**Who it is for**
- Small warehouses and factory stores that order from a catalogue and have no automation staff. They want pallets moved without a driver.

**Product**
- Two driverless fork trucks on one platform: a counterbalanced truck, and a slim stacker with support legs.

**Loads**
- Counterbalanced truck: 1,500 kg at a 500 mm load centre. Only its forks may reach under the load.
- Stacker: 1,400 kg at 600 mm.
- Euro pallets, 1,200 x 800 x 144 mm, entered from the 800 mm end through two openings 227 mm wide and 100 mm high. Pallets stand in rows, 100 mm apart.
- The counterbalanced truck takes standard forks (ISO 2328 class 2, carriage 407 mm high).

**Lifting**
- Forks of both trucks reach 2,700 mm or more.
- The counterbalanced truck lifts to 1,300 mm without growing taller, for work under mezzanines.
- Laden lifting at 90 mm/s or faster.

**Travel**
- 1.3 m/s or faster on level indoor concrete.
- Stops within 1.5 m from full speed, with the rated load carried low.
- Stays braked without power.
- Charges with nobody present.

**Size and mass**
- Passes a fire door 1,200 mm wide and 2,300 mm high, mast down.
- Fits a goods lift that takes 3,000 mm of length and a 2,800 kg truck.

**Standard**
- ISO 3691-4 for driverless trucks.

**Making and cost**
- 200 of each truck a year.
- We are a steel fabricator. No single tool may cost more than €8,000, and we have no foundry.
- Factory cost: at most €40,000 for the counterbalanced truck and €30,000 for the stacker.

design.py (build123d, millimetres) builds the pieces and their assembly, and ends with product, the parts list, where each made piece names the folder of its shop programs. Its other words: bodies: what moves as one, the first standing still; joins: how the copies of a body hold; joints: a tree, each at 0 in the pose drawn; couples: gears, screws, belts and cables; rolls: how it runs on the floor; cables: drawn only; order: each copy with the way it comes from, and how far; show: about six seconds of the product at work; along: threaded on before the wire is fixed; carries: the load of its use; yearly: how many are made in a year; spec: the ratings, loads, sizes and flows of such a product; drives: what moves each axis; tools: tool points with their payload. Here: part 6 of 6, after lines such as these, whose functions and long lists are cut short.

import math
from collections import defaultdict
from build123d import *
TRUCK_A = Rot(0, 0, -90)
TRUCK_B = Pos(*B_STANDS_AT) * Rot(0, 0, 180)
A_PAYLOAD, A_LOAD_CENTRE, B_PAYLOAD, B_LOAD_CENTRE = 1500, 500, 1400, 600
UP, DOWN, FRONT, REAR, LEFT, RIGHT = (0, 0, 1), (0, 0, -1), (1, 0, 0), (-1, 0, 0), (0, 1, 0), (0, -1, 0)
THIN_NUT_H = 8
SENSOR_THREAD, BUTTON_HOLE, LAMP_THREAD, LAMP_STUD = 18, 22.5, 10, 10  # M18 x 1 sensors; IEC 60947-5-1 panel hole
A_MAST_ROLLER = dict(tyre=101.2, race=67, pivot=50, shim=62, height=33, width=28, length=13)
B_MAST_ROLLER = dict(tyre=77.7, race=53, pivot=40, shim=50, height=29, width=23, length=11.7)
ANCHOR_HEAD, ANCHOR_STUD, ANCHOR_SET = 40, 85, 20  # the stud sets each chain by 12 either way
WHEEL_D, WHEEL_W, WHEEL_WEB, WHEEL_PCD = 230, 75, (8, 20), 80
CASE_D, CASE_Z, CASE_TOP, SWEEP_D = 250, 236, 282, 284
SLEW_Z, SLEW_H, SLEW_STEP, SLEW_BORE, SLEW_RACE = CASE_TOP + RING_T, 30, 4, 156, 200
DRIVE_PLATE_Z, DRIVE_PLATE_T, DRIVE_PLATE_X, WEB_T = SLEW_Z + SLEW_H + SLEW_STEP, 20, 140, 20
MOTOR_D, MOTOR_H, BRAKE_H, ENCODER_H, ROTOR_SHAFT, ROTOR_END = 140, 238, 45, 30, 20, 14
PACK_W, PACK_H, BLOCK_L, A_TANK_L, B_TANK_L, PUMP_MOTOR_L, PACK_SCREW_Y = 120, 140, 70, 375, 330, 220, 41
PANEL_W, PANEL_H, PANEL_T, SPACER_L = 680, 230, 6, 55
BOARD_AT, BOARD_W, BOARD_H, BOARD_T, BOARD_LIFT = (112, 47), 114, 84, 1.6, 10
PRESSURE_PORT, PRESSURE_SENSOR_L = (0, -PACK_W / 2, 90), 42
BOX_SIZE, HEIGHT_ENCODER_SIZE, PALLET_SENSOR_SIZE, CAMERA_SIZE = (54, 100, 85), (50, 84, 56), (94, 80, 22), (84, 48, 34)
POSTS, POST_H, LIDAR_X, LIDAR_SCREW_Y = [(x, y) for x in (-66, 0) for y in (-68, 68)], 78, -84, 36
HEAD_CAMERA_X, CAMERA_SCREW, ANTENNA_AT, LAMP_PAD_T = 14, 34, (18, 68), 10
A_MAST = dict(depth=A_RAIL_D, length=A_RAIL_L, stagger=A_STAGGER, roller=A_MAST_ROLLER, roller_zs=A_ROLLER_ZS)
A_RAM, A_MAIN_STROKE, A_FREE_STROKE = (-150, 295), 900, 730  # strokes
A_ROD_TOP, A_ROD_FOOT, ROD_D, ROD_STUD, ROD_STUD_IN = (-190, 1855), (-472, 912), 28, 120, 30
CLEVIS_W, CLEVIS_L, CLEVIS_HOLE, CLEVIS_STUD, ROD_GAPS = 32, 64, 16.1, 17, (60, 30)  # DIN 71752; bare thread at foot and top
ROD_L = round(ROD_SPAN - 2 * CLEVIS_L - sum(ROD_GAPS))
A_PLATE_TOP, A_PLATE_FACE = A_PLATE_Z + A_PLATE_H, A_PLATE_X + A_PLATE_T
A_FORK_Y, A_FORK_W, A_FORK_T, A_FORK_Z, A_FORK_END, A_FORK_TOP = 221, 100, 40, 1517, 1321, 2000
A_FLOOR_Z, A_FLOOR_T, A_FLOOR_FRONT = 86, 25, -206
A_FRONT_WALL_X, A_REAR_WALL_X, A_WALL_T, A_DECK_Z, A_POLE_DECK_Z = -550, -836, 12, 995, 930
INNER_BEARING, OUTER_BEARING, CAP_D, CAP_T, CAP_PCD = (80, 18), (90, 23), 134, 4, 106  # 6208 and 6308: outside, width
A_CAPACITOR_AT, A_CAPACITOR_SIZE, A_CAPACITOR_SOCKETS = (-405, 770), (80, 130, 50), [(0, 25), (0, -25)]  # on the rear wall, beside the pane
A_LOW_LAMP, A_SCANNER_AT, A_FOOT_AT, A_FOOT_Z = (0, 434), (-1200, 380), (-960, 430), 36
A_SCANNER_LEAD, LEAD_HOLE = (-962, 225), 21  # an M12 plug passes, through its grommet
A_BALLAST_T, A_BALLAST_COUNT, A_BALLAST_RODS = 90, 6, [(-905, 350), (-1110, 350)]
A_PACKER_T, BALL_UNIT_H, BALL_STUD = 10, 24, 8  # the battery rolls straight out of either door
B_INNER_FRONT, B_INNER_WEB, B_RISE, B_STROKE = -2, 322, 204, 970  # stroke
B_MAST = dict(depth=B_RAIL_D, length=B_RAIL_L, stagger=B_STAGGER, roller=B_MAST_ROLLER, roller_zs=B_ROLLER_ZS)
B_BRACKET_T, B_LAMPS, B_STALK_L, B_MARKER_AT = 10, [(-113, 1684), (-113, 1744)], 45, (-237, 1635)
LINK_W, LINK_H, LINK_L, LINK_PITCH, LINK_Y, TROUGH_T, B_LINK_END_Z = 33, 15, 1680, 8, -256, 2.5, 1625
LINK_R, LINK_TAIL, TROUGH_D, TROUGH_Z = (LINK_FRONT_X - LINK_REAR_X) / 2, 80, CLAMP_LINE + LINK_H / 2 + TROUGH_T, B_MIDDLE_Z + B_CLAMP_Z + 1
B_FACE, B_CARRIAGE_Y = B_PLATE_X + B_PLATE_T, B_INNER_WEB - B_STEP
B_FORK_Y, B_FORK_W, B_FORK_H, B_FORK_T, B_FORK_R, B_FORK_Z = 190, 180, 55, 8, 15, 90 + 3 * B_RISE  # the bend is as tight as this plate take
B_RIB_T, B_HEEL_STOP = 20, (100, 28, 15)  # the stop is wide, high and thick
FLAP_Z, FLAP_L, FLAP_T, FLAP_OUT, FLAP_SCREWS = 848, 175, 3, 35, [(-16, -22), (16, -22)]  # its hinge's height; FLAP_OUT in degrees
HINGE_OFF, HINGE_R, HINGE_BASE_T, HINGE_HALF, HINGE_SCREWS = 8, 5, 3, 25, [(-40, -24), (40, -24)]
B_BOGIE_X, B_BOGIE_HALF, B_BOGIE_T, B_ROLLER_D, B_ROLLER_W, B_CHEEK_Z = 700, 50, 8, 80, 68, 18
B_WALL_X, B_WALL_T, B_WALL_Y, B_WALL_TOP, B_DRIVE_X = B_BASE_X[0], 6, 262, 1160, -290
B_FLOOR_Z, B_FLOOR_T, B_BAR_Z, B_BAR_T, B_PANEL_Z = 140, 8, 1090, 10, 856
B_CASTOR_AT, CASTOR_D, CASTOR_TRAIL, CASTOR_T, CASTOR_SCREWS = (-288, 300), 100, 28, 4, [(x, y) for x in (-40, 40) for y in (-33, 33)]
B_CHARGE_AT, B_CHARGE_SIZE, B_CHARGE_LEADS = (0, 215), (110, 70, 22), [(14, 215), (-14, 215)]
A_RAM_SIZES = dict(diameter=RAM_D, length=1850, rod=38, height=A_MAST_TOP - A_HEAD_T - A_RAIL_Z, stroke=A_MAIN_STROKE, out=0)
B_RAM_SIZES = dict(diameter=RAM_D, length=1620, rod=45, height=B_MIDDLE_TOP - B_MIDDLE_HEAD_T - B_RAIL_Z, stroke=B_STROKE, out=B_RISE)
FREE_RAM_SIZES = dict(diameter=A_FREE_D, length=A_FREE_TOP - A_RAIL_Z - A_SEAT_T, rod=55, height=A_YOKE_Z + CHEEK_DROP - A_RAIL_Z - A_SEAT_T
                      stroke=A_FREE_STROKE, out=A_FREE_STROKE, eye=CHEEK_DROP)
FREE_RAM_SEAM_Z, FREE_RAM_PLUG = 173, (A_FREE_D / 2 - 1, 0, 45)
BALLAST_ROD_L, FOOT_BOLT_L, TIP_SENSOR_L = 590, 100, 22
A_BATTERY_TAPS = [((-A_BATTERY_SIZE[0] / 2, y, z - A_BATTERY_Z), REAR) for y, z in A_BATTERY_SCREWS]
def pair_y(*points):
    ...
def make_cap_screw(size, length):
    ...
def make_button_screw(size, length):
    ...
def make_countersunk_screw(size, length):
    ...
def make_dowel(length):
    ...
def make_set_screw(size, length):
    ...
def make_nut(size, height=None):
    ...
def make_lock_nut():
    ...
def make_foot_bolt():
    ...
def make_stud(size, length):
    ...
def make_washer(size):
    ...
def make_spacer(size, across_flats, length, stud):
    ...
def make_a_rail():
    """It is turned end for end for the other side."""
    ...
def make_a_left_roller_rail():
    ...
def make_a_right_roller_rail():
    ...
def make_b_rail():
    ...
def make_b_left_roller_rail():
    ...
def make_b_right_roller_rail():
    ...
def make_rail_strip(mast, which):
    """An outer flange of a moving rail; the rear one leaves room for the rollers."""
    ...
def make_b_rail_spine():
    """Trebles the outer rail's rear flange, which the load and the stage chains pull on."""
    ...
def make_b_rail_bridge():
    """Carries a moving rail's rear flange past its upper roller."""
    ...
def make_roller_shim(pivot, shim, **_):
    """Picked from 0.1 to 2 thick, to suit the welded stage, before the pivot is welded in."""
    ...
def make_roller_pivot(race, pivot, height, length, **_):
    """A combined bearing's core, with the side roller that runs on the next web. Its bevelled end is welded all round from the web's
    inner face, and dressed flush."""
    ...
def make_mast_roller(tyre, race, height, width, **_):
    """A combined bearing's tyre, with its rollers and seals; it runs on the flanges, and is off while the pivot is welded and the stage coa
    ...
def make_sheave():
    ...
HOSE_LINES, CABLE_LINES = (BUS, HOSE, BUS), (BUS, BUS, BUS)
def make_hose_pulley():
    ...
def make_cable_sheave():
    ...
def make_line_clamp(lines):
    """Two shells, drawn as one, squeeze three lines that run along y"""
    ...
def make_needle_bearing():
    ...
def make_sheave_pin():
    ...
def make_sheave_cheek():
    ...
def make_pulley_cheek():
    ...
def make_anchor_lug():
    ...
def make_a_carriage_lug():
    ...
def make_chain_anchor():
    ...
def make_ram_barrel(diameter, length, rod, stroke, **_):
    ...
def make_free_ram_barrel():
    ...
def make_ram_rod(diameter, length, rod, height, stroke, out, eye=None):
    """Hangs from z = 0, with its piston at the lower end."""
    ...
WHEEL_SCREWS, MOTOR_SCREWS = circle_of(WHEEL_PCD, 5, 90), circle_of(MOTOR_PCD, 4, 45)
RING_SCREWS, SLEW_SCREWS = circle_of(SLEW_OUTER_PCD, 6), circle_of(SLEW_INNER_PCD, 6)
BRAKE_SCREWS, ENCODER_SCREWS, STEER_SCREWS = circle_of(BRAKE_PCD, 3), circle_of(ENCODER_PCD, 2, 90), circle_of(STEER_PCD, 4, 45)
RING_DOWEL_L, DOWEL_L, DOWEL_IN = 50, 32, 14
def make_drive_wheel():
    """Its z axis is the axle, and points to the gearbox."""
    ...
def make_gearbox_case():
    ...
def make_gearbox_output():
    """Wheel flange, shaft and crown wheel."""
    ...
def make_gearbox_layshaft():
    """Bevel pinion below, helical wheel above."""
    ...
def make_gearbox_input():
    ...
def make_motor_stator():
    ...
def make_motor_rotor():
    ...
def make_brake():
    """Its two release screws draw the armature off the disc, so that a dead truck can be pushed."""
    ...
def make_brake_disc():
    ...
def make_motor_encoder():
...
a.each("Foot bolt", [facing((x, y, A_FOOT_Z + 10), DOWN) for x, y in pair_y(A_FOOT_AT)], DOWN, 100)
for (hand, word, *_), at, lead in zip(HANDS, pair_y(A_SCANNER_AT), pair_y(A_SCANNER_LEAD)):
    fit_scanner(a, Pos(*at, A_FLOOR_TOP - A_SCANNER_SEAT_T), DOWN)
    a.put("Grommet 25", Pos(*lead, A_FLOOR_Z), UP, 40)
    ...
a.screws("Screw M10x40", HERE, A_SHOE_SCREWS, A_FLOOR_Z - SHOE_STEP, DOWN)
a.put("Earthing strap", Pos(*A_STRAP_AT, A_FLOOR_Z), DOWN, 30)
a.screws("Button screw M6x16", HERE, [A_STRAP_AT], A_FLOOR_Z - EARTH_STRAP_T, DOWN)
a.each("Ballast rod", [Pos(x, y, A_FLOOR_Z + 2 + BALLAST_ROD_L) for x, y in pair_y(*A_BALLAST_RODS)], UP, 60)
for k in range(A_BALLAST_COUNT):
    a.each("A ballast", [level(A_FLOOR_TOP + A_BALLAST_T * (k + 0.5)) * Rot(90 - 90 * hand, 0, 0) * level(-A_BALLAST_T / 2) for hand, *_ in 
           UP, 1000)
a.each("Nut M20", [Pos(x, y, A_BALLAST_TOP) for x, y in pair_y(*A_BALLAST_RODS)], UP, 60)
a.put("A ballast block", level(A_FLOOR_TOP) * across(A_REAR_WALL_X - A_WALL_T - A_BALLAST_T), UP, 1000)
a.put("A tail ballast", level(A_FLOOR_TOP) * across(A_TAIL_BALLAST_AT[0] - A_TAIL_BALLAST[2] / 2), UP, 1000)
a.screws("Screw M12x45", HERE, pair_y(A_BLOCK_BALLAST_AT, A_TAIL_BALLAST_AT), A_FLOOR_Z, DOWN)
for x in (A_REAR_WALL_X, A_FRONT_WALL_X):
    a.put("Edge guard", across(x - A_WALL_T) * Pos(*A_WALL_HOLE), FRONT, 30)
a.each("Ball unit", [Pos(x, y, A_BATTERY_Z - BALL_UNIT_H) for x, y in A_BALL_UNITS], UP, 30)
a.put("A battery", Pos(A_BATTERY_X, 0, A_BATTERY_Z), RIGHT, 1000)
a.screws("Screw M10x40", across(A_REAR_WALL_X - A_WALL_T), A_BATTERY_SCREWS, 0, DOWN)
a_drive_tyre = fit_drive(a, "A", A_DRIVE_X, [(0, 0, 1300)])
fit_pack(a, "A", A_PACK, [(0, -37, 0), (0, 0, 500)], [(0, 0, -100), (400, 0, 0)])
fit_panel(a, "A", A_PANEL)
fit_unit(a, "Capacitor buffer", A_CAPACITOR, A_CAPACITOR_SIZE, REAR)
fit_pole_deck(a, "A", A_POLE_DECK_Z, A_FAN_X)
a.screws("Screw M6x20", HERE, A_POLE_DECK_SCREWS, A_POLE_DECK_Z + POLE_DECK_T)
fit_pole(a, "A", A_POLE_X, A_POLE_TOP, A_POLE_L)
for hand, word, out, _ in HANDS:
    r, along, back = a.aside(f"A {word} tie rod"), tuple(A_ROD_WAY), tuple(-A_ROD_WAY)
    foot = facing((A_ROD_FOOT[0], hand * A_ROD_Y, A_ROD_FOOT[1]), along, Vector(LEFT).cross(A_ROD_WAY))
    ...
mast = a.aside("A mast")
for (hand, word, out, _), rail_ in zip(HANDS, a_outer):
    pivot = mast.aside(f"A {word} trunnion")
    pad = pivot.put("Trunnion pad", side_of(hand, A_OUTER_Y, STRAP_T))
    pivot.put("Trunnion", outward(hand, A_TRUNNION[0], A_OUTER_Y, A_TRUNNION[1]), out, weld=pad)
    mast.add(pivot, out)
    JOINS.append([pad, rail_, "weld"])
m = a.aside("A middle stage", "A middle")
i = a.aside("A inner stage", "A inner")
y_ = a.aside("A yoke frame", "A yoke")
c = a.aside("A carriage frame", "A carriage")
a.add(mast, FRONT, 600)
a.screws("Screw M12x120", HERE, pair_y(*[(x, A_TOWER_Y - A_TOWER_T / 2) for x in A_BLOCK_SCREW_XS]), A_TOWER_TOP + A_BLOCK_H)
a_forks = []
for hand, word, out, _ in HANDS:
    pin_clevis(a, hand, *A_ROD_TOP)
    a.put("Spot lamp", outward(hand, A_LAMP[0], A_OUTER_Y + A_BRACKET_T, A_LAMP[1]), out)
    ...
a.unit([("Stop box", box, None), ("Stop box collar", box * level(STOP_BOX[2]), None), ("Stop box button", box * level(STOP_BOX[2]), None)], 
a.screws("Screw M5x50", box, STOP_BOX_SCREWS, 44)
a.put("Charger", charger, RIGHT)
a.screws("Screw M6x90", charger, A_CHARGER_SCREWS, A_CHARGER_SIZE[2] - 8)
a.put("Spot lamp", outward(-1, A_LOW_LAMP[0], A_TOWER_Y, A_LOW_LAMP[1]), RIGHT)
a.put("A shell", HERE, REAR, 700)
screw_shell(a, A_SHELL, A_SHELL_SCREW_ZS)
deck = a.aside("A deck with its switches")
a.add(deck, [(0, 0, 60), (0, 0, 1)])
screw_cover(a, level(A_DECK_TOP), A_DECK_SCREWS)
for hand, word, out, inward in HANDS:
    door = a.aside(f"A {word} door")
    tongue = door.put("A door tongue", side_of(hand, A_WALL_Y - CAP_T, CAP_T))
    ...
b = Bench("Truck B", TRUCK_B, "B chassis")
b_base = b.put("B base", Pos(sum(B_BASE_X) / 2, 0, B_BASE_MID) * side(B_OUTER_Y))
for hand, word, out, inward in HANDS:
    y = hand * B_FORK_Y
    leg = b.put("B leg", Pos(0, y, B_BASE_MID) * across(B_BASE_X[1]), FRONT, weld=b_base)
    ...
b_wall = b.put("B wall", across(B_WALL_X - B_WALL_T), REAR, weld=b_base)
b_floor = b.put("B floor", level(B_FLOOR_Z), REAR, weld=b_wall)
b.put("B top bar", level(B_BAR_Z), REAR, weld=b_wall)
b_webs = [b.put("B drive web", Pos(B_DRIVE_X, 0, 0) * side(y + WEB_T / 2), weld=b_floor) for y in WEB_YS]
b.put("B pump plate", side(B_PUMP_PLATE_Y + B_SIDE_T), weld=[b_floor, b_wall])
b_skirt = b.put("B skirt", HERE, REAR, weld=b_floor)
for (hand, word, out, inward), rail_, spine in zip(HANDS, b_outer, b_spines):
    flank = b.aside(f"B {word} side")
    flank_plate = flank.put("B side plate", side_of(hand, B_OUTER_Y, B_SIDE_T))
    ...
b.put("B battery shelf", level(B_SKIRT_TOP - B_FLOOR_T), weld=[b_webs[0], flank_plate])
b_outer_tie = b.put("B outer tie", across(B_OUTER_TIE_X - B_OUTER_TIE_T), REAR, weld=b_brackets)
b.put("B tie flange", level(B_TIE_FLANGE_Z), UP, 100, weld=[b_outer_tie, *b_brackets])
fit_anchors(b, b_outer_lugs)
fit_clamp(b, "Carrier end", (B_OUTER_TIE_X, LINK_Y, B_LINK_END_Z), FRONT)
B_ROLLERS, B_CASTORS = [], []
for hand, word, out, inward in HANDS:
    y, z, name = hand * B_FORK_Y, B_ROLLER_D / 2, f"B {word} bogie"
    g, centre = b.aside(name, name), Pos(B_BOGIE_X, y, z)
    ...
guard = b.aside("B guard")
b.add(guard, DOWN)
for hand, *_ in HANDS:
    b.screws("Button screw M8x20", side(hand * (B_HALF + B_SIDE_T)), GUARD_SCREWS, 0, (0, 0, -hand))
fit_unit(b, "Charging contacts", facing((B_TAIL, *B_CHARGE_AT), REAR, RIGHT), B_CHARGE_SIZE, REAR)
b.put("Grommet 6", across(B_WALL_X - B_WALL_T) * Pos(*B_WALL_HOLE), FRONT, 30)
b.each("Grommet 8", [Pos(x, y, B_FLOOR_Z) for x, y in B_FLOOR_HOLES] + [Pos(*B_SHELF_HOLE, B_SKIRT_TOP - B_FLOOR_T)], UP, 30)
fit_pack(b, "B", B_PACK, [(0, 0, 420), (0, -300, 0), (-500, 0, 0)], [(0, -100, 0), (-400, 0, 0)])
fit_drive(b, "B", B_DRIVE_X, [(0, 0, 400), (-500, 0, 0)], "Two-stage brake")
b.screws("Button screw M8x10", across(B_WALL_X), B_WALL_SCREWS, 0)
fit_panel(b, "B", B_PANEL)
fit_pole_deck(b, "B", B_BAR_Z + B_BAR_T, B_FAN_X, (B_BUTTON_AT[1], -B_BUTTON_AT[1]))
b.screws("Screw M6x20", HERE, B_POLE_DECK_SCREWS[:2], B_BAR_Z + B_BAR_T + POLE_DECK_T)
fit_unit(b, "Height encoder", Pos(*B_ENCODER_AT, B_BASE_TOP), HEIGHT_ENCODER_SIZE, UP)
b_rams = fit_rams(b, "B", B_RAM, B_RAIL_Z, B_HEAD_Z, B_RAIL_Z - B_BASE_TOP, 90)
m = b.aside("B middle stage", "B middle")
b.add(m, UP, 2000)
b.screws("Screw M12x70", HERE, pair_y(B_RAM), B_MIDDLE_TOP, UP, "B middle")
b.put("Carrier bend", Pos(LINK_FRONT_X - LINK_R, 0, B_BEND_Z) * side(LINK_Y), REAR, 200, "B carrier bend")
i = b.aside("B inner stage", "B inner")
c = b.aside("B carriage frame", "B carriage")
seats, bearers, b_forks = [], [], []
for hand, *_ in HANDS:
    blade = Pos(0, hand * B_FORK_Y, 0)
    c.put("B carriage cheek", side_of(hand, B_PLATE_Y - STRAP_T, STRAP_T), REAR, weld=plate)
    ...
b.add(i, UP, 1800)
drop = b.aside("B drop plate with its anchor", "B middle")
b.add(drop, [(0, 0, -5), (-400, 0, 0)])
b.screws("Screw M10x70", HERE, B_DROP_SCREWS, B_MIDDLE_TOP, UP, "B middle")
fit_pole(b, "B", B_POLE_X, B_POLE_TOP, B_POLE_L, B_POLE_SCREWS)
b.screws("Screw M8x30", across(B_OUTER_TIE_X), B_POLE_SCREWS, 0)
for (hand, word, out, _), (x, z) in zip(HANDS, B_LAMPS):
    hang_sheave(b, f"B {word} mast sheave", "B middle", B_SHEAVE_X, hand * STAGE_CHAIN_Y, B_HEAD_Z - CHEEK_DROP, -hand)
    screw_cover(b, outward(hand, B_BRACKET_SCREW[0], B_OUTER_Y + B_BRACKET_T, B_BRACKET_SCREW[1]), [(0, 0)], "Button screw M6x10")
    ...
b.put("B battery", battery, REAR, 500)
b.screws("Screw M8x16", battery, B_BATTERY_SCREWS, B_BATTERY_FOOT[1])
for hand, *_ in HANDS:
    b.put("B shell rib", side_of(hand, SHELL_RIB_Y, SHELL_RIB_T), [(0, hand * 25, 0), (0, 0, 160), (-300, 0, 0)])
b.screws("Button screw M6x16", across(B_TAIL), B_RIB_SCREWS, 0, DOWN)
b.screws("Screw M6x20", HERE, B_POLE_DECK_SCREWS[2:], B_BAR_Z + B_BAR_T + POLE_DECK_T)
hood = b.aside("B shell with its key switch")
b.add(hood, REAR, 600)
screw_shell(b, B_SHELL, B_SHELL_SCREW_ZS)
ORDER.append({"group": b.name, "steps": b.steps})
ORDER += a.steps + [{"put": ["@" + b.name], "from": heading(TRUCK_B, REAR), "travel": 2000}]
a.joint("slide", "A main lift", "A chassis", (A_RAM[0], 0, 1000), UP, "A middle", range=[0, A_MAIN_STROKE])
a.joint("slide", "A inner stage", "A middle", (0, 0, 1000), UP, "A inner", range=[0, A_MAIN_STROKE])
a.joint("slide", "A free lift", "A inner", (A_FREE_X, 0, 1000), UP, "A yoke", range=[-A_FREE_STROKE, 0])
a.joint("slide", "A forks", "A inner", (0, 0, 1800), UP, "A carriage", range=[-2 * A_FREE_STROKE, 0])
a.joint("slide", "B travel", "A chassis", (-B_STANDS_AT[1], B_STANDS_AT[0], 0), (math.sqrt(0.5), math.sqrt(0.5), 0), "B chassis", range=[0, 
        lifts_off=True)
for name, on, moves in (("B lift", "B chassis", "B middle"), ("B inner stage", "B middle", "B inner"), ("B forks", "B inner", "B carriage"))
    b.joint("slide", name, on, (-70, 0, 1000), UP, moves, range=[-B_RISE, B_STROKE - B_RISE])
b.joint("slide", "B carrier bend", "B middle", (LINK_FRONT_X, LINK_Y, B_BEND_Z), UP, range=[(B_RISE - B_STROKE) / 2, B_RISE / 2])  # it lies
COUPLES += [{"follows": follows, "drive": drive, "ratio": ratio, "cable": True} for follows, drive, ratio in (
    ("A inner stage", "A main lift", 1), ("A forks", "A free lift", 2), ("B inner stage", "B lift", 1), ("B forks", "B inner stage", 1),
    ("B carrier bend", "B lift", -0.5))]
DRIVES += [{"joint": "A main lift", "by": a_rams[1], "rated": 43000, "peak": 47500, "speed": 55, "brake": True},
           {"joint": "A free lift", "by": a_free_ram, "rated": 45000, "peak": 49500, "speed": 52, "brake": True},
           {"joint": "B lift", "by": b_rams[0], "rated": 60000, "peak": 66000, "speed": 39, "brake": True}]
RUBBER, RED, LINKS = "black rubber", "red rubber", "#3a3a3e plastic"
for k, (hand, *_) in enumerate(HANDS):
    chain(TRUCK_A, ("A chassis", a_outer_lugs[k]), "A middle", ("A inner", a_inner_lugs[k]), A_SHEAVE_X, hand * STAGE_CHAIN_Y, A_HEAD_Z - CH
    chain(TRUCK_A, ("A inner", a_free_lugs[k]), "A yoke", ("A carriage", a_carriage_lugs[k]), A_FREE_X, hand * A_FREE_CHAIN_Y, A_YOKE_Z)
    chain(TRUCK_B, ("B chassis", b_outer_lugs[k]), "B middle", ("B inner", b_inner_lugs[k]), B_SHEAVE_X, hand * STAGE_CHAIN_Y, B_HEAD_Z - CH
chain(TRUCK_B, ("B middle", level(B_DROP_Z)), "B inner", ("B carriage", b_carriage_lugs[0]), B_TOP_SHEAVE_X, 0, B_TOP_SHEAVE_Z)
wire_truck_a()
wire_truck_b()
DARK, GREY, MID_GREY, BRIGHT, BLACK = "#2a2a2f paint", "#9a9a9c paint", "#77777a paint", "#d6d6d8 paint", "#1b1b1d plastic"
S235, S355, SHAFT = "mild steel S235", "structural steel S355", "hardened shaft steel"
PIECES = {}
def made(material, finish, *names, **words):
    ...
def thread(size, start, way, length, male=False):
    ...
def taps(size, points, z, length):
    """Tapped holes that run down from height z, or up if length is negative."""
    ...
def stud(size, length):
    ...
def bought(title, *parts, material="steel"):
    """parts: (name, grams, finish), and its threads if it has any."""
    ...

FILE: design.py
made(S355, DARK, "A rail", "A left roller rail", "A right roller rail", "B rail", "B left roller rail", "B right roller rail", "Sheave cheek",
     "A front strip", "A lower strip", "A upper strip", "B front strip", "B lower strip", "B upper strip", "B rail spine", "B rail bridge",
     "Pulley cheek", "Anchor lug", "A carriage lug", "B carriage tie", "Clamp pad",
     "A floor", "A tower flange", "A drive web", "A rear wall", "A front wall", "A tie beam", "Drive plate", "A mast foot", "A ram guide",
     "A outer tie", "A middle head", "A middle tie",
     "A inner head", "A inner low tie", "A inner mid tie", "A ram seat", "A ram seat rib", "Ram saddle", "Ram strap", "Yoke top", "A carriage plate",
     "A carriage back", "A roller plate",
     "B base", "B leg", "B leg cheek", "B leg nose", "B mast pad", "B drive web", "B mast bracket", "B outer tie", "B middle head", "B middle tie",
     "B drop plate", "B inner head",
     "B drop gusset", "B tie flange", "B heel stop", "B heel doubler", "B side plate", "Scanner shoe", "Shoe leg", "Shoe fender",
     "B inner tie", "B carriage plate", "B carriage cheek", "B roller plate", "B chain post", "B fork rib", "B fork", "Pallet flap", "Guard tube",
     "Trunnion pad", "Tie rod", "Bogie plate")
made(S235, DARK, "A battery tray", "A apron", "A pump shelf", "A pump beam", "A fender", "A shell rib", "A pole deck", "A ballast", "A door keep",
     "Stop pad", "Fork stop", "Fork tip",
     "A pole", "B pole", "Lamp pad", "Pole flange", "Head base", "Head cheek", "Head lid", "Head guard", "B wall", "B floor", "B top bar",
     "B pump plate", "B skirt", "B shell rib",
     "B pole deck", "Scanner hood", "Guard foot", "B fork nose", "B base plug", "Pole ear", "A ballast block", "A tail ballast",
     "A scanner seat", "A battery packer", "B battery shelf", "Fan plate", "Camera seat", "Carrier trough", "Stop bracket")
made(S235, GREY, "A side panel", "A lower panel", "A door", "A door foot", "A door tongue", "Trunnion cap")
made(S235, MID_GREY, "A skirt", "A sill", "A sill top", "A corner pad", "Hub cap")
made(S355, GREY, "A tower", "Left trunnion block", "Right trunnion block")
made(S355, BRIGHT, "A mast bracket")
made(S355, "steel", "Stub axle", "Trunnion")
made("steel C45", "blackened steel", "Sheave", "Wheel hub", "Bearing carrier", "Ring gear", "Pinion")
made("acetal (POM)", BLACK, "Hose pulley", "Cable sheave")
made(SHAFT, "steel", "Sheave pin", "Yoke pin")
made("steel C45", "steel", "Roller pin", "Bogie pin")
made("aluminium 5052-H32", "aluminium", "Panel")
made("ABS", "#e8e8ea plastic", "A shell", "B shell")
made("ABS", "#2a2a2f plastic", "A deck")
made("FR4", "green", "Relay board")
PIECES["A floor"]["threads"] = taps(20, pair_y(*A_BALLAST_RODS), A_FLOOR_T, A_FLOOR_T) + taps(16, pair_y(A_FOOT_AT), A_FLOOR_T, A_FLOOR_T)
PIECES["Tie rod"]["threads"] = taps(16, [(0, 0)], 0, -ROD_STUD_IN - 6) + taps(16, [(0, 0)], ROD_L, ROD_STUD_IN + 36)

# Screws are class 8.8 or better. Every thread without a lock nut is set with medium thread locker, but for those of covers and doors.
for name in PLACES:
    if "crew M" in name:
        PIECES[name] = {"bought": {"Screw": "ISO4762 ", "Button": "ISO7380 ", "Set": "ISO4026 ", "Countersunk": "ISO10642 "}[name.split()[0]]
                        + name.split()[-1], **({"finish": "zinc steel"} if name.startswith("Button") else {})}
    elif name.startswith("Dowel"):
        PIECES[name] = {"bought": "ISO2338 " + name.split()[-1]}
PIECES.update({name: {"bought": title} for name,
               title in {"Lock nut M12": "ISO7040 M12", "Nut M16": "ISO4032 M16", "Nut M20": "ISO4032 M20", "Thin nut M16": "ISO4035 M16",
                         "Foot bolt": f"ISO4017 M16x{FOOT_BOLT_L}", "Rod stud": f"ROD M16x{ROD_STUD}", "Ballast rod": f"ROD M20x{BALLAST_ROD_L}"}.items()})
bought("shaft end washer 6.6 x 24 x 2", ("End washer M6", 7, "zinc steel"))
bought("shaft end washer 13.5 x 48 x 4", ("End washer M12", 52, "zinc steel"))
bought("hexagon spacer M6 x 55, male and female", ("Panel spacer", 35, "zinc steel", stud(6, 6) + taps(6, [(0, 0)], SPACER_L, 12)))
bought("hexagon spacer M3 x 10, male and female", ("Board spacer", 2, "brass", stud(3, 5) + taps(3, [(0, 0)], BOARD_LIFT, 6)), material="brass")
bought("hexagon spacer M5 x 78, male and female", ("Guard post", 32, "blackened steel", stud(5, 6) + taps(5, [(0, 0)], POST_H, 10)))
bought("hexagon spacer M10 x 45, male and female",
       ("Lamp stalk", 70, "blackened steel", stud(LAMP_THREAD, LAMP_STUD) + taps(LAMP_THREAD, [(0, 0)], B_STALK_L, 20)))
bought("clevis DIN 71752 G16 x 32", ("Clevis", 300, "zinc steel", taps(16, [(0, 0)], CLEVIS_L, CLEVIS_L - CLEVIS_W)))
for thickness in (B_WALL_T, B_FLOOR_T, A_FLOOR_T):
    bought(f"slit cable grommet {LEAD_HOLE} x {thickness}", (f"Grommet {thickness}", 3, "black rubber"), material="rubber")
bought("ball transfer unit with M8 stud, ball 19, 120 kg", ("Ball unit", 90, "zinc steel", stud(8, BALL_STUD)))
bought(f"plastic link carrier {LINK_W} x {LINK_H}, radius {LINK_R:g}, {LINK_L} mm between its end brackets", ("Carrier bend", 420, LINKS), material="plastic")
bought("end bracket with strain relief for link carrier 33 x 15", ("Carrier end", 20, BLACK), material="plastic")
bought("edge guard for 12 mm plate, closed to a ring", ("Edge guard", 40, "black rubber"), material="rubber")
bought("clevis pin with stud end DIN 1445 16 x 32", ("Clevis pin", 85, "zinc steel", [thread(12, (0, 0, -CLEVIS_W), DOWN, CLEVIS_STUD, True)]))
for truck, number, roller, tyre, pivot in (("A", "4.059", A_MAST_ROLLER, 950, 900), ("B", "4.057", B_MAST_ROLLER, 430, 480)):
    title = f"combined bearing {number}, {roller['tyre']} x {roller['height']}, with side roller and bevelled weld-on pivot {roller['pivot']}"
    bought(title, (f"{truck} mast roller", tyre, "steel"))
    bought(title, (f"{truck} roller pivot", pivot, "steel"), material=S355)
    bought(f"shim rings DIN 988 {roller['pivot']} x {roller['shim']}", (f"{truck} roller shim", 5, "steel"))
bought("stop buffer 22 x 27, with inside thread M8", ("Buffer", 70, "zinc steel", taps(8, [(0, 0)], 0, 18)))
bought("antistatic strap of conductive rubber", ("Earthing strap", 10, "black rubber"), material="rubber")
bought("needle roller bearing RNA 6905, 30 x 42 x 30, greased", ("Needle bearing", 130, "steel"))
bought("ball bearing 6208-2RS, 40 x 80 x 18", ("Bearing 6208 outer ring", 250, "steel"), ("Bearing 6208 inner ring", 120, "steel"))
bought("ball bearing 6308-2RS, 40 x 90 x 23", ("Bearing 6308 outer ring", 450, "steel"), ("Bearing 6308 inner ring", 180, "steel"))
bought("current-applied multi-disc load wheel brake 24 V 25 W, 125 N m, free without current",
       ("Wheel brake", 1500, "zinc steel"), ("Wheel brake discs", 1200, "steel"))
bought("countersunk shaft end washer 11 x 50 x 6", ("Axle washer", 80, "zinc steel"))
bought("polypropylene clamp for three lines, 6.5, 12 and 6.5", ("Hose clamp", 25, BLACK), material="plastic")
bought("polypropylene clamp for three lines of 6.5", ("Cable clamp", 25, BLACK), material="plastic")
bought("spring hinge 50 wide, 0.4 N m against its stop", ("Hinge base", 110, "blackened steel"),
       ("Hinge leaf", 90, "blackened steel", taps(5, FLAP_SCREWS, HINGE_R, HINGE_R)))
bought("anchor M16 for leaf chain LH1066", ("Chain anchor", 250, "zinc steel", stud(16, ANCHOR_STUD)))
for name, title, barrel, rod, finish in (("A", "38 x 900", 19000, 14500, DARK), ("B", "45 x 970", 13000, 15000, DARK),
                                         ("Free", "55 x 730", 10500, 19000, DARK)):
    bought(f"single-acting hydraulic lift cylinder {title}, 210 bar, with burst valve",
           (f"{name} ram barrel", barrel, finish, taps(12, [(0, 0)], 0, -24)), (f"{name} ram rod", rod, "chrome", taps(12, [(0, 0)], 0, 28)))
PIECES["Free ram barrel"]["threads"].append(thread(8, FREE_RAM_PLUG, REAR, 14))
bought("forged fork arm to ISO 2330, class 2A hooks, 100 x 40, 1000 kg at 500, its blade deep-drilled to order",
       ("A fork", 54000, DARK, [thread(size, start, way, length) for start, way, size, length in A_FORK_TAPS]))
bought("press-on polyurethane tyre 210 x 100", ("Load tyre", 3200, "#6b5a4a plastic"), material="polyurethane")
bought("drive wheel 230 x 75, polyurethane on iron", ("Drive wheel", 8000, "#3a332d plastic"), material="polyurethane")
bought("load roller 80 x 68, polyurethane, with ball bearings", ("Load roller", 1100, "#5a4c3e plastic"), material="polyurethane")
# The castors yield, so that the drive wheel keeps its grip; their springs are not drawn
bought("sprung stabiliser castor 100 x 40, polyurethane, 400 kg", ("Castor plate", 500, "zinc steel"), ("Castor fork", 900, "zinc steel"),
       ("Castor wheel", 900, "#3a332d plastic"))
bought("helical-bevel drive gearbox 19.8 : 1, oil-filled",
       ("Gearbox case", 17000, DARK, taps(6, MOTOR_SCREWS, CASE_TOP, 18) + taps(8, RING_SCREWS, CASE_TOP, 18)),
       ("Gearbox output", 3600, "steel", taps(12, WHEEL_SCREWS, WHEEL_WEB[1], -16)), ("Gearbox layshaft", 1300, "steel"),
       ("Gearbox input", 100, "steel"))
bought("AC traction motor 24 V 1.5 kW, 6 N m at 2400 rpm", ("Motor stator", 12000, "aluminium", taps(6, BRAKE_SCREWS, MOTOR_H, 15)),
       ("Motor rotor", 6000, "steel"))
bought("spring-applied brake 24 V 30 W, 16 N m, with hand release screws", ("Brake", 3000, "blackened steel", taps(4, ENCODER_SCREWS, BRAKE_H, 12)),
       ("Brake disc", 250, "steel"))
bought("two-stage spring-applied brake 24 V 30 + 15 W, 16 N m with its second coil and 11 N m by its springs alone, with hand release screws",
       ("Two-stage brake", 3000, "blackened steel", taps(4, ENCODER_SCREWS, BRAKE_H, 12)), ("Two-stage brake disc", 250, "steel"))
bought("two-channel safety encoder 24 V with a second output for the drive, hollow shaft 20", ("Motor encoder", 220, BLACK), material="aluminium")
bought("four-point slewing bearing 156 x 250 x 34, sealed, with dowel seats to order", ("Slewing outer ring", 3800, "steel"),
       ("Slewing inner ring", 2900, "steel", taps(8, SLEW_SCREWS, SLEW_H + SLEW_STEP, 20)))
bought("servo motor 24 V 400 W with planetary gearbox 50 : 1 and absolute encoder", ("Steering motor", 4200, "blackened steel"),
       ("Steering shaft", 500, "steel", taps(6, [(0, 0)], CASE_TOP - 0.7 - DRIVE_PLATE_Z - DRIVE_PLATE_T, -17)))
bought("two-channel absolute multiturn safety encoder 24 V for slewing rings, with measuring pinion of module 3, 18 teeth",
       ("Steering encoder", 550, "aluminium"), ("Encoder pinion", 400, "steel"))
bought("hydraulic power pack 24 V 3 kW, 7.5 l/min, 210 bar, with filled tank",
       ("Power pack", 14500, DARK, taps(10, pair_y((0, PACK_SCREW_Y)), 0, -20) + [thread(14, PRESSURE_PORT, LEFT, 14)]),
       ("A oil tank", 5300, "#b9b9bb plastic"), ("B oil tank", 4600, "#b9b9bb plastic"))
bought("LiFePO4 battery 24 V 270 Ah in a ballasted case, with protection board and switched charge port",
       ("A battery", 230000, DARK, [thread(10, at, tuple(-v for v in way), 20) for at, way in A_BATTERY_TAPS]))
bought("LiFePO4 battery 24 V 180 Ah in a steel case, with protection board and switched charge port",
       ("B battery", 58000, DARK))
for name, title, grams, finish, *threads in (
        ("Traction controller", "AC motor controller 24 V 250 A, CAN, encoder input, precharge, safe torque off, two coil drivers", 1300, BLACK),
        ("Steering controller", "servo controller 24 V 50 A, CAN, precharge", 600, BLACK),
        ("Pump controller", "DC pump controller 24 V 200 A, CAN, precharge, valve driver", 800, BLACK),
        ("Contactor", "main contactor 24 V 400 A, with mirror contact", 700, BLACK), ("Fuse", "fuse block with 50 A, 355 A and 20 A fuses", 300, BLACK),
        ("Capacitor buffer", "capacitor buffer 24 V 4 A, 200 J, with decoupled output", 600, BLACK),
        ("Converter", "DC converter 24 V 360 W", 450, "aluminium"), ("Fan", "axial fan 120 x 38 with finger guards, 24 V 7 W", 250, BLACK),
        ("Safety controller", "two-channel safety controller 24 V 5 W, with encoder inputs and two brake outputs of 2 A", 550, "yellow plastic"),
        ("Computer", "fanless vehicle computer 24 V 25 W with radio, CAN and Ethernet switch", 1300, "aluminium"),
        ("Junction box", "M12 sensor junction box with strain-relief cable entry", 250, BLACK),
        ("Pressure sensor", "two-channel pressure sensor 250 bar, M14 x 1.5", 70, "steel", stud(14, 12)),
        ("Height encoder", "two-channel draw-wire safety encoder 3.5 m, 24 V", 450, BLACK), ("Lidar", "navigation lidar 24 V 5 W, 60 m", 330, "#3a3a3e plastic"),
        ("Head camera", "3D obstacle camera 24 V 5 W", 220, "black plastic", taps(5, pair_y((0, CAMERA_SCREW)), 0, -10)),
        ("Pallet camera", "3D pallet camera 24 V 5 W", 280, "black plastic"),
        ("Pallet sensor", "3D pallet sensor 24 V 3 W", 240, BLACK), ("Scanner", "safety laser scanner 24 V 4 W", 670, BLACK),
        ("Tip scanner", "fork tip lidar 24 V 2 W", 110, "black plastic"),
        ("Tip sensor", "photoelectric sensor M18, 24 V", 20, "black plastic", stud(SENSOR_THREAD, TIP_SENSOR_L)),
        ("Antenna", "WLAN antenna", 20, BLACK, stud(6, 6)),
        ("Spot lamp", "LED spot lamp 24 V 6 W, on a lockable swivel", 260, BLACK, stud(LAMP_THREAD, LAMP_STUD)),
        ("Buzzer", "warning sounder 24 V", 70, "#d6d6d8 plastic", stud(LAMP_THREAD, LAMP_STUD)),
        ("Marker lamp", "self-adhesive LED marker lamp 24 V", 6, "white plastic"), ("Status lamp", "self-adhesive LED status lamp 24 V", 15, BLACK),
        ("Keypad", "keypad 24 V: start, reset, mode", 45, "#2a2a2f plastic"),
        ("Charger", "inductive charging receiver 24 V 60 A", 4500, "#9a9a9c plastic"),
        ("Key switch", "key switch 22 mm, 24 V 20 A", 60, BLACK, stud(22, 16)),
        ("Charging contacts", "two-pole charging collector 24 V 60 A", 300, BLACK),
        ("Stop button", "emergency stop button 22 mm, two break contacts", 70, "red plastic", stud(22, 16)),
        ("Button nut", "ring nut M22 x 1.5", 4, BLACK, taps(22, [(0, 0)], 7, 7))):
    bought(title, (name, grams, finish, *threads), material="plastic")
bought("emergency stop station, two break contacts", ("Stop box", 220, "#2a2a2f plastic"), ("Stop box collar", 10, "yellow plastic"),
       ("Stop box button", 15, "red plastic"), material="plastic")


def copies(name, piece):
    return [place * piece for place in PLACES[name]]


def driving(distance):
    """Both trucks back away by distance."""
    spin = lambda diameter: -360 * distance / (math.pi * diameter)
    return {"A traction": spin(WHEEL_D), "B traction": spin(WHEEL_D), "B travel": distance * math.sqrt(2),
            **dict.fromkeys(B_ROLLERS, spin(B_ROLLER_D)), **dict.fromkeys(B_CASTORS, spin(CASTOR_D))}


if __name__ == "__main__":
    assembly = Compound(children=[
        *copies("A floor", make_a_floor()),  # A floor
        *copies("A tower", make_a_tower()),  # A tower
        *copies("Stub axle", make_stub_axle()),  # Stub axle
        *copies("A tower flange", make_a_tower_flange()),  # A tower flange
        *copies("A fender", make_a_fender()),  # A fender
        *copies("A drive web", make_a_drive_web()),  # A drive web
        *copies("A rear wall", make_a_rear_wall()),  # A rear wall
        *copies("A front wall", make_a_front_wall()),  # A front wall
        *copies("A battery tray", make_a_battery_tray()),  # A battery tray
        *copies("A battery packer", make_a_battery_packer()),  # A battery packer
        *copies("A apron", make_a_apron()),  # A apron
        *copies("A pump shelf", make_a_pump_shelf()),  # A pump shelf
        *copies("A pump beam", make_a_pump_beam()),  # A pump beam
        *copies("A skirt", make_a_skirt()),  # A skirt
        *copies("A shell rib", make_a_shell_rib()),  # A shell rib
        *copies("A tie beam", make_a_tie_beam()),  # A tie beam
        *copies("A sill", make_a_sill()),  # A sill
        *copies("A sill top", make_a_sill_top()),  # A sill top
        *copies("A scanner seat", make_a_scanner_seat()),  # A scanner seat
        *copies("A corner pad", make_a_corner_pad()),  # A corner pad
        *copies("A lower panel", make_a_lower_panel()),  # A lower panel
        *copies("A side panel", make_a_side_panel()),  # A side panel
        *copies("A door keep", make_a_door_keep()),  # A door keep
        *copies("Wheel hub", make_wheel_hub()),  # Wheel hub
        *copies("Load tyre", make_load_tyre()),  # Load tyre
        *copies("Wheel brake", make_wheel_brake()),  # Wheel brake
        *copies("Wheel brake discs", make_wheel_brake_discs()),  # Wheel brake discs
        *copies("Bearing carrier", make_bearing_carrier()),  # Bearing carrier
        *copies("Bearing 6208 outer ring", make_bearing_ring(INNER_BEARING, outer=True)),  # Bearing 6208 outer ring
        *copies("Bearing 6208 inner ring", make_bearing_ring(INNER_BEARING, outer=False)),  # Bearing 6208 inner ring
        *copies("Bearing 6308 outer ring", make_bearing_ring(OUTER_BEARING, outer=True)),  # Bearing 6308 outer ring
        *copies("Bearing 6308 inner ring", make_bearing_ring(OUTER_BEARING, outer=False)),  # Bearing 6308 inner ring
        *copies("Axle washer", make_axle_washer()),  # Axle washer
        *copies("Hub cap", make_hub_cap()),  # Hub cap
        *copies("Foot bolt", make_foot_bolt()),  # Foot bolt
        *copies("Scanner", make_scanner()),  # Scanner
        *copies("Grommet 25", make_grommet(LEAD_HOLE, LEAD_HOLE, A_FLOOR_T)),  # Grommet 25
        *copies("Scanner shoe", make_scanner_shoe()),  # Scanner shoe
        *copies("Shoe leg", make_shoe_leg()),  # Shoe leg
        *copies("Shoe fender", make_shoe_fender()),  # Shoe fender
        *copies("Earthing strap", make_earthing_strap()),  # Earthing strap
        *copies("Ballast rod", make_stud(20, BALLAST_ROD_L)),  # Ballast rod
        *copies("A ballast", make_a_ballast()),  # A ballast
        *copies("A ballast block", make_a_ballast_block()),  # A ballast block
        *copies("A tail ballast", make_a_tail_ballast()),  # A tail ballast
        *copies("Edge guard", make_grommet(*A_WALL_SLOT, A_WALL_T)),  # Edge guard
        *copies("Ball unit", make_ball_unit()),  # Ball unit
        *copies("A battery", make_a_battery()),  # A battery
        *copies("Gearbox case", make_gearbox_case()),  # Gearbox case
        *copies("Gearbox output", make_gearbox_output()),  # Gearbox output
        *copies("Gearbox layshaft", make_gearbox_layshaft()),  # Gearbox layshaft
        *copies("Gearbox input", make_gearbox_input()),  # Gearbox input
        *copies("Drive wheel", make_drive_wheel()),  # Drive wheel
        *copies("Motor stator", make_motor_stator()),  # Motor stator
        *copies("Motor rotor", make_motor_rotor()),  # Motor rotor
        *copies("Brake", make_brake()),  # Brake
        *copies("Brake disc", make_brake_disc()),  # Brake disc
        *copies("Two-stage brake", make_brake()),  # Two-stage brake
        *copies("Two-stage brake disc", make_brake_disc()),  # Two-stage brake disc
        *copies("Motor encoder", make_motor_encoder()),  # Motor encoder
        *copies("Ring gear", make_ring_gear()),  # Ring gear
        *copies("Slewing outer ring", make_slewing_outer_ring()),  # Slewing outer ring
        *copies("Slewing inner ring", make_slewing_inner_ring()),  # Slewing inner ring
        *copies("Drive plate", make_drive_plate()),  # Drive plate
        *copies("Steering motor", make_steering_motor()),  # Steering motor
        *copies("Steering shaft", make_steering_shaft()),  # Steering shaft
        *copies("Pinion", make_pinion()),  # Pinion
        *copies("Steering encoder", make_steering_encoder()),  # Steering encoder
        *copies("Encoder pinion", make_encoder_pinion()),  # Encoder pinion
        *copies("Power pack", make_power_pack()),  # Power pack
        *copies("A oil tank", make_oil_tank(A_TANK_L)),  # A oil tank
        *copies("Pressure sensor", make_pressure_sensor()),  # Pressure sensor
        *copies("Panel spacer", make_spacer(6, 10, SPACER_L, 6)),  # Panel spacer
        *copies("Panel", make_panel()),  # Panel
        *copies("Board spacer", make_spacer(3, 5, BOARD_LIFT, 5)),  # Board spacer
        *copies("Relay board", make_relay_board()),  # Relay board
        *copies("Traction controller", make_panel_unit("Traction controller")),  # Traction controller
        *copies("Steering controller", make_panel_unit("Steering controller")),  # Steering controller
        *copies("Pump controller", make_panel_unit("Pump controller")),  # Pump controller
        *copies("Contactor", make_panel_unit("Contactor")),  # Contactor
        *copies("Fuse", make_panel_unit("Fuse")),  # Fuse
        *copies("Safety controller", make_panel_unit("Safety controller")),  # Safety controller
        *copies("Converter", make_panel_unit("Converter")),  # Converter
        *copies("Computer", make_panel_unit("Computer")),  # Computer
        *copies("Capacitor buffer", make_unit(A_CAPACITOR_SIZE, sockets=A_CAPACITOR_SOCKETS)),  # Capacitor buffer
        *copies("A pole deck", make_a_pole_deck()),  # A pole deck
        *copies("Fan plate", make_fan_plate()),  # Fan plate
        *copies("Fan", make_fan()),  # Fan
        *copies("A pole", make_a_pole()),  # A pole
        *copies("Pole flange", make_pole_flange()),  # Pole flange
        *copies("Lamp pad", make_lamp_pad()),  # Lamp pad
        *copies("Head base", make_head_base()),  # Head base
        *copies("Head cheek", make_head_cheek()),  # Head cheek
        *copies("Head lid", make_head_lid()),  # Head lid
        *copies("Camera seat", make_camera_seat()),  # Camera seat
        *copies("Keypad", make_keypad()),  # Keypad
        *copies("Grommet 6", make_grommet(LEAD_HOLE, LEAD_HOLE, B_WALL_T)),  # Grommet 6
        *copies("Head camera", make_camera()),  # Head camera
        *copies("Lidar", make_lidar()),  # Lidar
        *copies("Guard post", make_spacer(5, 8, POST_H, 6)),  # Guard post
        *copies("Head guard", make_head_guard()),  # Head guard
        *copies("Antenna", make_antenna()),  # Antenna
        *copies("Spot lamp", make_spot_lamp()),  # Spot lamp
        *copies("Tie rod", make_tie_rod()),  # Tie rod
        *copies("Rod stud", make_stud(16, ROD_STUD)),  # Rod stud
        *copies("Clevis", make_clevis()),  # Clevis
        *copies("Clevis pin", make_clevis_pin()),  # Clevis pin
        *copies("A mast foot", make_a_mast_foot()),  # A mast foot
        *copies("A rail", make_a_rail()),  # A rail
        *copies("A ram guide", make_a_ram_guide()),  # A ram guide
        *copies("A mast bracket", make_a_mast_bracket()),  # A mast bracket
        *copies("A outer tie", make_a_outer_tie()),  # A outer tie
        *copies("Anchor lug", make_anchor_lug()),  # Anchor lug
        *copies("Clamp pad", make_clamp_pad()),  # Clamp pad
        *copies("Stop pad", make_stop_pad()),  # Stop pad
        *copies("Trunnion pad", make_trunnion_pad()),  # Trunnion pad

        *copies("Trunnion", make_trunnion()),  # Trunnion
        *copies("Left trunnion block", make_left_trunnion_block()),  # Left trunnion block
        *copies("Trunnion cap", make_trunnion_cap()),  # Trunnion cap
        *copies("Right trunnion block", make_right_trunnion_block()),  # Right trunnion block
        *copies("Chain anchor", make_chain_anchor()),  # Chain anchor
        *copies("Hose clamp", make_line_clamp(HOSE_LINES)),  # Hose clamp
        *copies("Height encoder", make_unit(HEIGHT_ENCODER_SIZE)),  # Height encoder
        *copies("A ram barrel", make_ram_barrel(**A_RAM_SIZES)),  # A ram barrel
        *copies("A ram rod", make_ram_rod(**A_RAM_SIZES)),  # A ram rod
        *copies("A left roller rail", make_a_left_roller_rail()),  # A left roller rail
        *copies("A right roller rail", make_a_right_roller_rail()),  # A right roller rail
        *copies("A front strip", make_rail_strip(A_MAST, "front")),  # A front strip
        *copies("A lower strip", make_rail_strip(A_MAST, "lower")),  # A lower strip
        *copies("A upper strip", make_rail_strip(A_MAST, "upper")),  # A upper strip
        *copies("A middle tie", make_a_middle_tie()),  # A middle tie
        *copies("A middle head", make_a_middle_head()),  # A middle head
        *copies("Sheave cheek", make_sheave_cheek()),  # Sheave cheek
        *copies("Pulley cheek", make_pulley_cheek()),  # Pulley cheek
        *copies("A roller shim", make_roller_shim(**A_MAST_ROLLER)),  # A roller shim
        *copies("A roller pivot", make_roller_pivot(**A_MAST_ROLLER)),  # A roller pivot
        *copies("A mast roller", make_mast_roller(**A_MAST_ROLLER)),  # A mast roller
        *copies("A inner head", make_a_inner_head()),  # A inner head
        *copies("Buffer", make_buffer()),  # Buffer
        *copies("A inner low tie", make_a_inner_low_tie()),  # A inner low tie
        *copies("A inner mid tie", make_a_inner_mid_tie()),  # A inner mid tie
        *copies("A ram seat", make_a_ram_seat()),  # A ram seat
        *copies("A ram seat rib", make_a_ram_seat_rib()),  # A ram seat rib
        *copies("Ram saddle", make_ram_saddle()),  # Ram saddle
        *copies("Cable clamp", make_line_clamp(CABLE_LINES)),  # Cable clamp
        *copies("Yoke top", make_yoke_top()),  # Yoke top
        *copies("Free ram barrel", make_free_ram_barrel()),  # Free ram barrel
        *copies("Free ram rod", make_ram_rod(**FREE_RAM_SIZES)),  # Free ram rod
        *copies("Yoke pin", make_yoke_pin()),  # Yoke pin
        *copies("Sheave", make_sheave()),  # Sheave
        *copies("Needle bearing", make_needle_bearing()),  # Needle bearing
        *copies("Cable sheave", make_cable_sheave()),  # Cable sheave
        *copies("Ram strap", make_ram_strap()),  # Ram strap
        *copies("A carriage plate", make_a_carriage_plate()),  # A carriage plate
        *copies("A carriage lug", make_a_carriage_lug()),  # A carriage lug
        *copies("A carriage back", make_a_carriage_back()),  # A carriage back
        *copies("A roller plate", make_a_roller_plate()),  # A roller plate
        *copies("Junction box", make_junction_box()),  # Junction box
        *copies("Sheave pin", make_sheave_pin()),  # Sheave pin
        *copies("Hose pulley", make_hose_pulley()),  # Hose pulley
        *copies("Buzzer", make_buzzer()),  # Buzzer
        *copies("A fork", make_a_fork()),  # A fork
        *copies("Fork tip", make_fork_tip()),  # Fork tip
        *copies("Tip sensor", make_barrel_sensor(TIP_SENSOR_L)),  # Tip sensor
        *copies("Fork stop", make_fork_stop()),  # Fork stop
        *copies("Pallet sensor", make_pallet_sensor()),  # Pallet sensor
        *copies("Stop box", make_stop_box()),  # Stop box
        *copies("Stop box collar", make_stop_box_collar()),  # Stop box collar
        *copies("Stop box button", make_stop_box_button()),  # Stop box button
        *copies("Charger", make_charger()),  # Charger
        *copies("A shell", make_a_shell()),  # A shell
        *copies("A deck", make_a_deck()),  # A deck
        *copies("Stop button", make_stop_button()),  # Stop button
        *copies("Button nut", make_button_nut()),  # Button nut
        *copies("Key switch", make_key_switch()),  # Key switch
        *copies("A door tongue", make_a_door_tongue()),  # A door tongue
        *copies("A door", make_a_door()),  # A door
        *copies("A door foot", make_a_door_foot()),  # A door foot
        *copies("B base", make_b_base()),  # B base
        *copies("B leg", make_b_leg()),  # B leg
        *copies("B leg cheek", make_b_leg_cheek()),  # B leg cheek
        *copies("B leg nose", make_b_leg_nose()),  # B leg nose
        *copies("B mast pad", make_b_mast_pad()),  # B mast pad
        *copies("B rail", make_b_rail()),  # B rail
        *copies("B rail spine", make_b_rail_spine()),  # B rail spine
        *copies("B wall", make_b_wall()),  # B wall
        *copies("B floor", make_b_floor()),  # B floor
        *copies("B top bar", make_b_top_bar()),  # B top bar
        *copies("B drive web", make_b_drive_web()),  # B drive web
        *copies("B pump plate", make_b_pump_plate()),  # B pump plate
        *copies("B skirt", make_b_skirt()),  # B skirt
        *copies("B side plate", make_b_side_plate()),  # B side plate
        *copies("B base plug", make_b_base_plug()),  # B base plug
        *copies("B mast bracket", make_b_mast_bracket()),  # B mast bracket
        *copies("Scanner hood", make_scanner_hood()),  # Scanner hood
        *copies("B battery shelf", make_b_battery_shelf()),  # B battery shelf
        *copies("B outer tie", make_b_outer_tie()),  # B outer tie
        *copies("B tie flange", make_b_tie_flange()),  # B tie flange
        *copies("Carrier end", make_carrier_end()),  # Carrier end
        *copies("Bogie plate", make_bogie_plate()),  # Bogie plate
        *copies("Roller pin", make_roller_pin()),  # Roller pin
        *copies("Load roller", make_load_roller()),  # Load roller
        *copies("Bogie pin", make_bogie_pin()),  # Bogie pin
        *copies("Castor plate", make_castor_plate()),  # Castor plate
        *copies("Castor fork", make_castor_fork()),  # Castor fork
        *copies("Castor wheel", make_castor_wheel()),  # Castor wheel
        *copies("Guard tube", make_guard_tube()),  # Guard tube
        *copies("Guard foot", make_guard_foot()),  # Guard foot
        *copies("Charging contacts", make_unit(B_CHARGE_SIZE)),  # Charging contacts
        *copies("Grommet 8", make_grommet(LEAD_HOLE, LEAD_HOLE, B_FLOOR_T)),  # Grommet 8
        *copies("B oil tank", make_oil_tank(B_TANK_L, upright=True)),  # B oil tank
        *copies("B pole deck", make_b_pole_deck()),  # B pole deck
        *copies("Stop bracket", make_stop_bracket()),  # Stop bracket
        *copies("B ram barrel", make_ram_barrel(**B_RAM_SIZES)),  # B ram barrel
        *copies("B ram rod", make_ram_rod(**B_RAM_SIZES)),  # B ram rod
        *copies("B left roller rail", make_b_left_roller_rail()),  # B left roller rail
        *copies("B right roller rail", make_b_right_roller_rail()),  # B right roller rail
        *copies("B front strip", make_rail_strip(B_MAST, "front")),  # B front strip
        *copies("B lower strip", make_rail_strip(B_MAST, "lower")),  # B lower strip
        *copies("B upper strip", make_rail_strip(B_MAST, "upper")),  # B upper strip
        *copies("B rail bridge", make_b_rail_bridge()),  # B rail bridge
        *copies("B middle tie", make_b_middle_tie()),  # B middle tie
        *copies("B middle head", make_b_middle_head()),  # B middle head
        *copies("Carrier trough", make_carrier_trough()),  # Carrier trough
        *copies("B roller shim", make_roller_shim(**B_MAST_ROLLER)),  # B roller shim
        *copies("B roller pivot", make_roller_pivot(**B_MAST_ROLLER)),  # B roller pivot
        *copies("B mast roller", make_mast_roller(**B_MAST_ROLLER)),  # B mast roller
        *copies("Carrier bend", make_carrier_bend()),  # Carrier bend
        *copies("B inner head", make_b_inner_head()),  # B inner head
        *copies("B inner tie", make_b_inner_tie()),  # B inner tie
        *copies("B carriage plate", make_b_carriage_plate()),  # B carriage plate
        *copies("B chain post", make_b_chain_post()),  # B chain post
        *copies("B heel doubler", make_b_heel_doubler()),  # B heel doubler
        *copies("B carriage cheek", make_b_carriage_cheek()),  # B carriage cheek
        *copies("B roller plate", make_b_roller_plate()),  # B roller plate
        *copies("B carriage tie", make_b_carriage_tie()),  # B carriage tie
        *copies("B fork", make_b_fork()),  # B fork
        *copies("B fork nose", make_b_fork_nose()),  # B fork nose
        *copies("B fork rib", make_b_fork_rib()),  # B fork rib
        *copies("B heel stop", make_b_heel_stop()),  # B heel stop
        *copies("Pallet camera", make_pallet_camera()),  # Pallet camera
        *copies("Hinge base", make_hinge_base()),  # Hinge base
        *copies("Hinge leaf", make_hinge_leaf()),  # Hinge leaf
        *copies("Pallet flap", make_pallet_flap()),  # Pallet flap
        *copies("Tip scanner", make_tip_scanner()),  # Tip scanner
        *copies("B drop plate", make_b_drop_plate()),  # B drop plate
        *copies("B drop gusset", make_b_drop_gusset()),  # B drop gusset
        *copies("B pole", make_b_pole()),  # B pole
        *copies("Pole ear", make_pole_ear()),  # Pole ear
        *copies("Lamp stalk", make_spacer(LAMP_THREAD, 17, B_STALK_L, LAMP_STUD)),  # Lamp stalk
        *copies("Marker lamp", make_flat_lamp(38, 28)),  # Marker lamp
        *copies("B battery", make_b_battery()),  # B battery
        *copies("B shell rib", make_b_shell_rib()),  # B shell rib
        *copies("B shell", make_b_shell()),  # B shell
        *copies("Status lamp", make_flat_lamp(36, 95)),  # Status lamp
        *copies("Dowel 8x32", make_dowel(DOWEL_L)),  # Dowel 8x32
        *copies("Thin nut M16", make_nut(16, THIN_NUT_H)),  # Thin nut M16
        *copies("Nut M20", make_nut(20)),  # Nut M20
        *copies("Dowel 8x50", make_dowel(RING_DOWEL_L)),  # Dowel 8x50
        *copies("End washer M6", make_washer(6)),  # End washer M6
        *copies("Lock nut M12", make_lock_nut()),  # Lock nut M12
        *copies("Nut M16", make_nut(16)),  # Nut M16
        *copies("End washer M12", make_washer(12)),  # End washer M12
        *copies("Screw M3x6", make_cap_screw(3, 6)),  # Screw M3x6
        *copies("Screw M4x40", make_cap_screw(4, 40)),  # Screw M4x40
        *copies("Screw M4x45", make_cap_screw(4, 45)),  # Screw M4x45
        *copies("Button screw M5x8", make_button_screw(5, 8)),  # Button screw M5x8
        *copies("Button screw M5x12", make_button_screw(5, 12)),  # Button screw M5x12
        *copies("Screw M5x12", make_cap_screw(5, 12)),  # Screw M5x12
        *copies("Screw M5x30", make_cap_screw(5, 30)),  # Screw M5x30
        *copies("Screw M5x40", make_cap_screw(5, 40)),  # Screw M5x40
        *copies("Screw M5x50", make_cap_screw(5, 50)),  # Screw M5x50
        *copies("Button screw M6x10", make_button_screw(6, 10)),  # Button screw M6x10
        *copies("Button screw M6x12", make_button_screw(6, 12)),  # Button screw M6x12
        *copies("Set screw M6x12", make_set_screw(6, 12)),  # Set screw M6x12
        *copies("Button screw M6x16", make_button_screw(6, 16)),  # Button screw M6x16
        *copies("Screw M6x16", make_cap_screw(6, 16)),  # Screw M6x16
        *copies("Button screw M6x20", make_button_screw(6, 20)),  # Button screw M6x20
        *copies("Screw M6x20", make_cap_screw(6, 20)),  # Screw M6x20
        *copies("Screw M6x25", make_cap_screw(6, 25)),  # Screw M6x25
        *copies("Screw M6x30", make_cap_screw(6, 30)),  # Screw M6x30
        *copies("Button screw M6x35", make_button_screw(6, 35)),  # Button screw M6x35
        *copies("Screw M6x55", make_cap_screw(6, 55)),  # Screw M6x55
        *copies("Screw M6x90", make_cap_screw(6, 90)),  # Screw M6x90
        *copies("Button screw M8x10", make_button_screw(8, 10)),  # Button screw M8x10
        *copies("Screw M8x12", make_cap_screw(8, 12)),  # Screw M8x12
        *copies("Button screw M8x16", make_button_screw(8, 16)),  # Button screw M8x16
        *copies("Screw M8x16", make_cap_screw(8, 16)),  # Screw M8x16
        *copies("Button screw M8x20", make_button_screw(8, 20)),  # Button screw M8x20
        *copies("Screw M8x20", make_cap_screw(8, 20)),  # Screw M8x20
        *copies("Screw M8x30", make_cap_screw(8, 30)),  # Screw M8x30
        *copies("Screw M8x35", make_cap_screw(8, 35)),  # Screw M8x35
        *copies("Button screw M8x40", make_button_screw(8, 40)),  # Button screw M8x40
        *copies("Screw M8x40", make_cap_screw(8, 40)),  # Screw M8x40
        *copies("Screw M8x60", make_cap_screw(8, 60)),  # Screw M8x60
        *copies("Screw M10x20", make_cap_screw(10, 20)),  # Screw M10x20
        *copies("Countersunk screw M10x25", make_countersunk_screw(10, 25)),  # Countersunk screw M10x25
        *copies("Set screw M10x30", make_set_screw(10, 30)),  # Set screw M10x30
        *copies("Screw M10x40", make_cap_screw(10, 40)),  # Screw M10x40
        *copies("Screw M10x70", make_cap_screw(10, 70)),  # Screw M10x70
        *copies("Screw M12x25", make_cap_screw(12, 25)),  # Screw M12x25
        *copies("Screw M12x35", make_cap_screw(12, 35)),  # Screw M12x35
        *copies("Screw M12x45", make_cap_screw(12, 45)),  # Screw M12x45
        *copies("Screw M12x50", make_cap_screw(12, 50)),  # Screw M12x50
        *copies("Screw M12x55", make_cap_screw(12, 55)),  # Screw M12x55
        *copies("Screw M12x70", make_cap_screw(12, 70)),  # Screw M12x70
        *copies("Screw M12x120", make_cap_screw(12, 120)),  # Screw M12x120
    ])

product = {
    "name": "Driverless counterbalanced truck and slim stacker of one platform",
    "yearly": 200,
    "pieces": PIECES,

    "bodies": dict(BODIES),
    "joins": JOINS,
    "joints": sorted(JOINTS, key=lambda joint: joint["type"] != "slide"),
    "couples": COUPLES,
    "drives": DRIVES,
    "rolls": {"along": heading(TRUCK_A, FRONT), "wheels": [["A traction", a_drive_tyre], ["A left load wheel", a_tyres[0]],
        ["A right load wheel", a_tyres[1]]], "driven_by": "A traction"},
    "tools": [{"on": a_forks[0], "at": world(TRUCK_A, (A_PLATE_FACE + A_FORK_T + A_LOAD_CENTRE, 0, A_FORK_Z)), "payload_kg": A_PAYLOAD},
              {"on": b_forks[0], "at": world(TRUCK_B, (B_FACE + B_HEEL_STOP[2] + B_LOAD_CENTRE, 0, B_FORK_Z)), "payload_kg": B_PAYLOAD}],
    "carries": [{"on": a_forks, "newtons": round(9.81 * A_PAYLOAD)}, {"on": b_forks, "newtons": round(9.81 * B_PAYLOAD)}],
    # The rails of each truck:
    #   battery, 25.6 V: 355 A fuse, then a 400 A contactor (50 mm2), to the traction (250 A) and pump (200 A) controllers, and by a 50 A fuse to the steering's
    #   charge port, 60 A, dead until docked: from A's inductive receiver, or B's contacts
    #   keyed, by a 20 A fuse and the key switch: the controllers' logic and precharge, and the converter
    #   converter, 24 V and 15 A: safety controller, computer, relay board, fans, sensors and lamps
    #   capacitor buffer, on A only, between converter and safety controller: feeds it, its sensors and the load wheel brakes when the power fails
    #   relay board, 24 V and up to 2.6 A while both stop channels are closed: the plus side of contactor coil, motor's brake and lowering valve
    # The traction controller switches the minus side of the coil (once precharged) and of the motor's brake; the pump controller switches
    # the valve's. Without current, all three hold. A's load wheel brakes, 1 A each from the safety controller's outputs, are free without current.
    # Traction motor: traction controller, three cores of 16 mm2; its encoder: traction controller and safety controller.
    # Steering servo, 39 A at most: steering controller, three cores of 10 mm2, as from its fuse; the servo's encoder: steering controller.
    # Pump motor: pump controller. The computer commands all three by CAN.
    # Stop buttons (on both sides), scanners, keypads, steering encoder, height encoders and pressure sensor: safety controller, each by its own cable.
    # It picks the scanners' fields by speed and steering angle, and stops the truck if that angle is not the one commanded.
    # It reads the forks' height from the floor, and ends a lift at 110 % of the rated load's pressure there: on A, 153 bar up to 1500 and 183 above.
    # Those two are only for sites where no load is over 1000 long. A is delivered set to 1300 kg: 135 and 164 bar.
    # With the forks above 500 it allows 0.3 m/s, and leaves A's load wheel brakes off: the motor's brake alone fades as the tail lightens,
    # and cannot tip the truck. With the forks lower, it adds the load wheel brakes to each stop.
    # When the power fails, both relays drop; it sees this by their break contacts, and brakes in the same way from the capacitor buffer.
    # B's brake stops the empty truck by its springs alone, so that the legs stay down. With 300 kg or more on the forks, and these under 500,
    # the safety controller adds the brake's second coil (0.6 A, from a brake output, by its own cable) to each stop.
    # On a scanner's trip it watches the drive's ramp, then opens both relays and the torque-off inputs; on a stop button it opens them at once.
    # It closes them again only after a reset at a keypad, and if the break contacts of both relays and the contactor have reported back.
    # Lidar, cameras, fork sensors (by the carriage's junction boxes), fans, lamps, sounders, antenna and battery data: computer.
    "cables": CABLES,
    "order": ORDER,
    "show": [{"move": driving(600), "seconds": 1.5},
             {"move": {"A free lift": -A_FREE_STROKE, "B lift": -B_RISE, "A steering": 60, "B steering": -60}, "seconds": 1.5},
             {"move": {"A steering": 0, "B steering": 0}, "seconds": 0.5},
             {"move": driving(250), "seconds": 1},
             {"move": {"A free lift": 0, "B lift": 250}, "seconds": 1.2},
             {"move": {"A main lift": A_MAIN_STROKE, "B lift": B_STROKE - B_RISE}, "seconds": 1.3}],
    "spec": {"grams": 2325000 + 740000, "volts": 24},
}
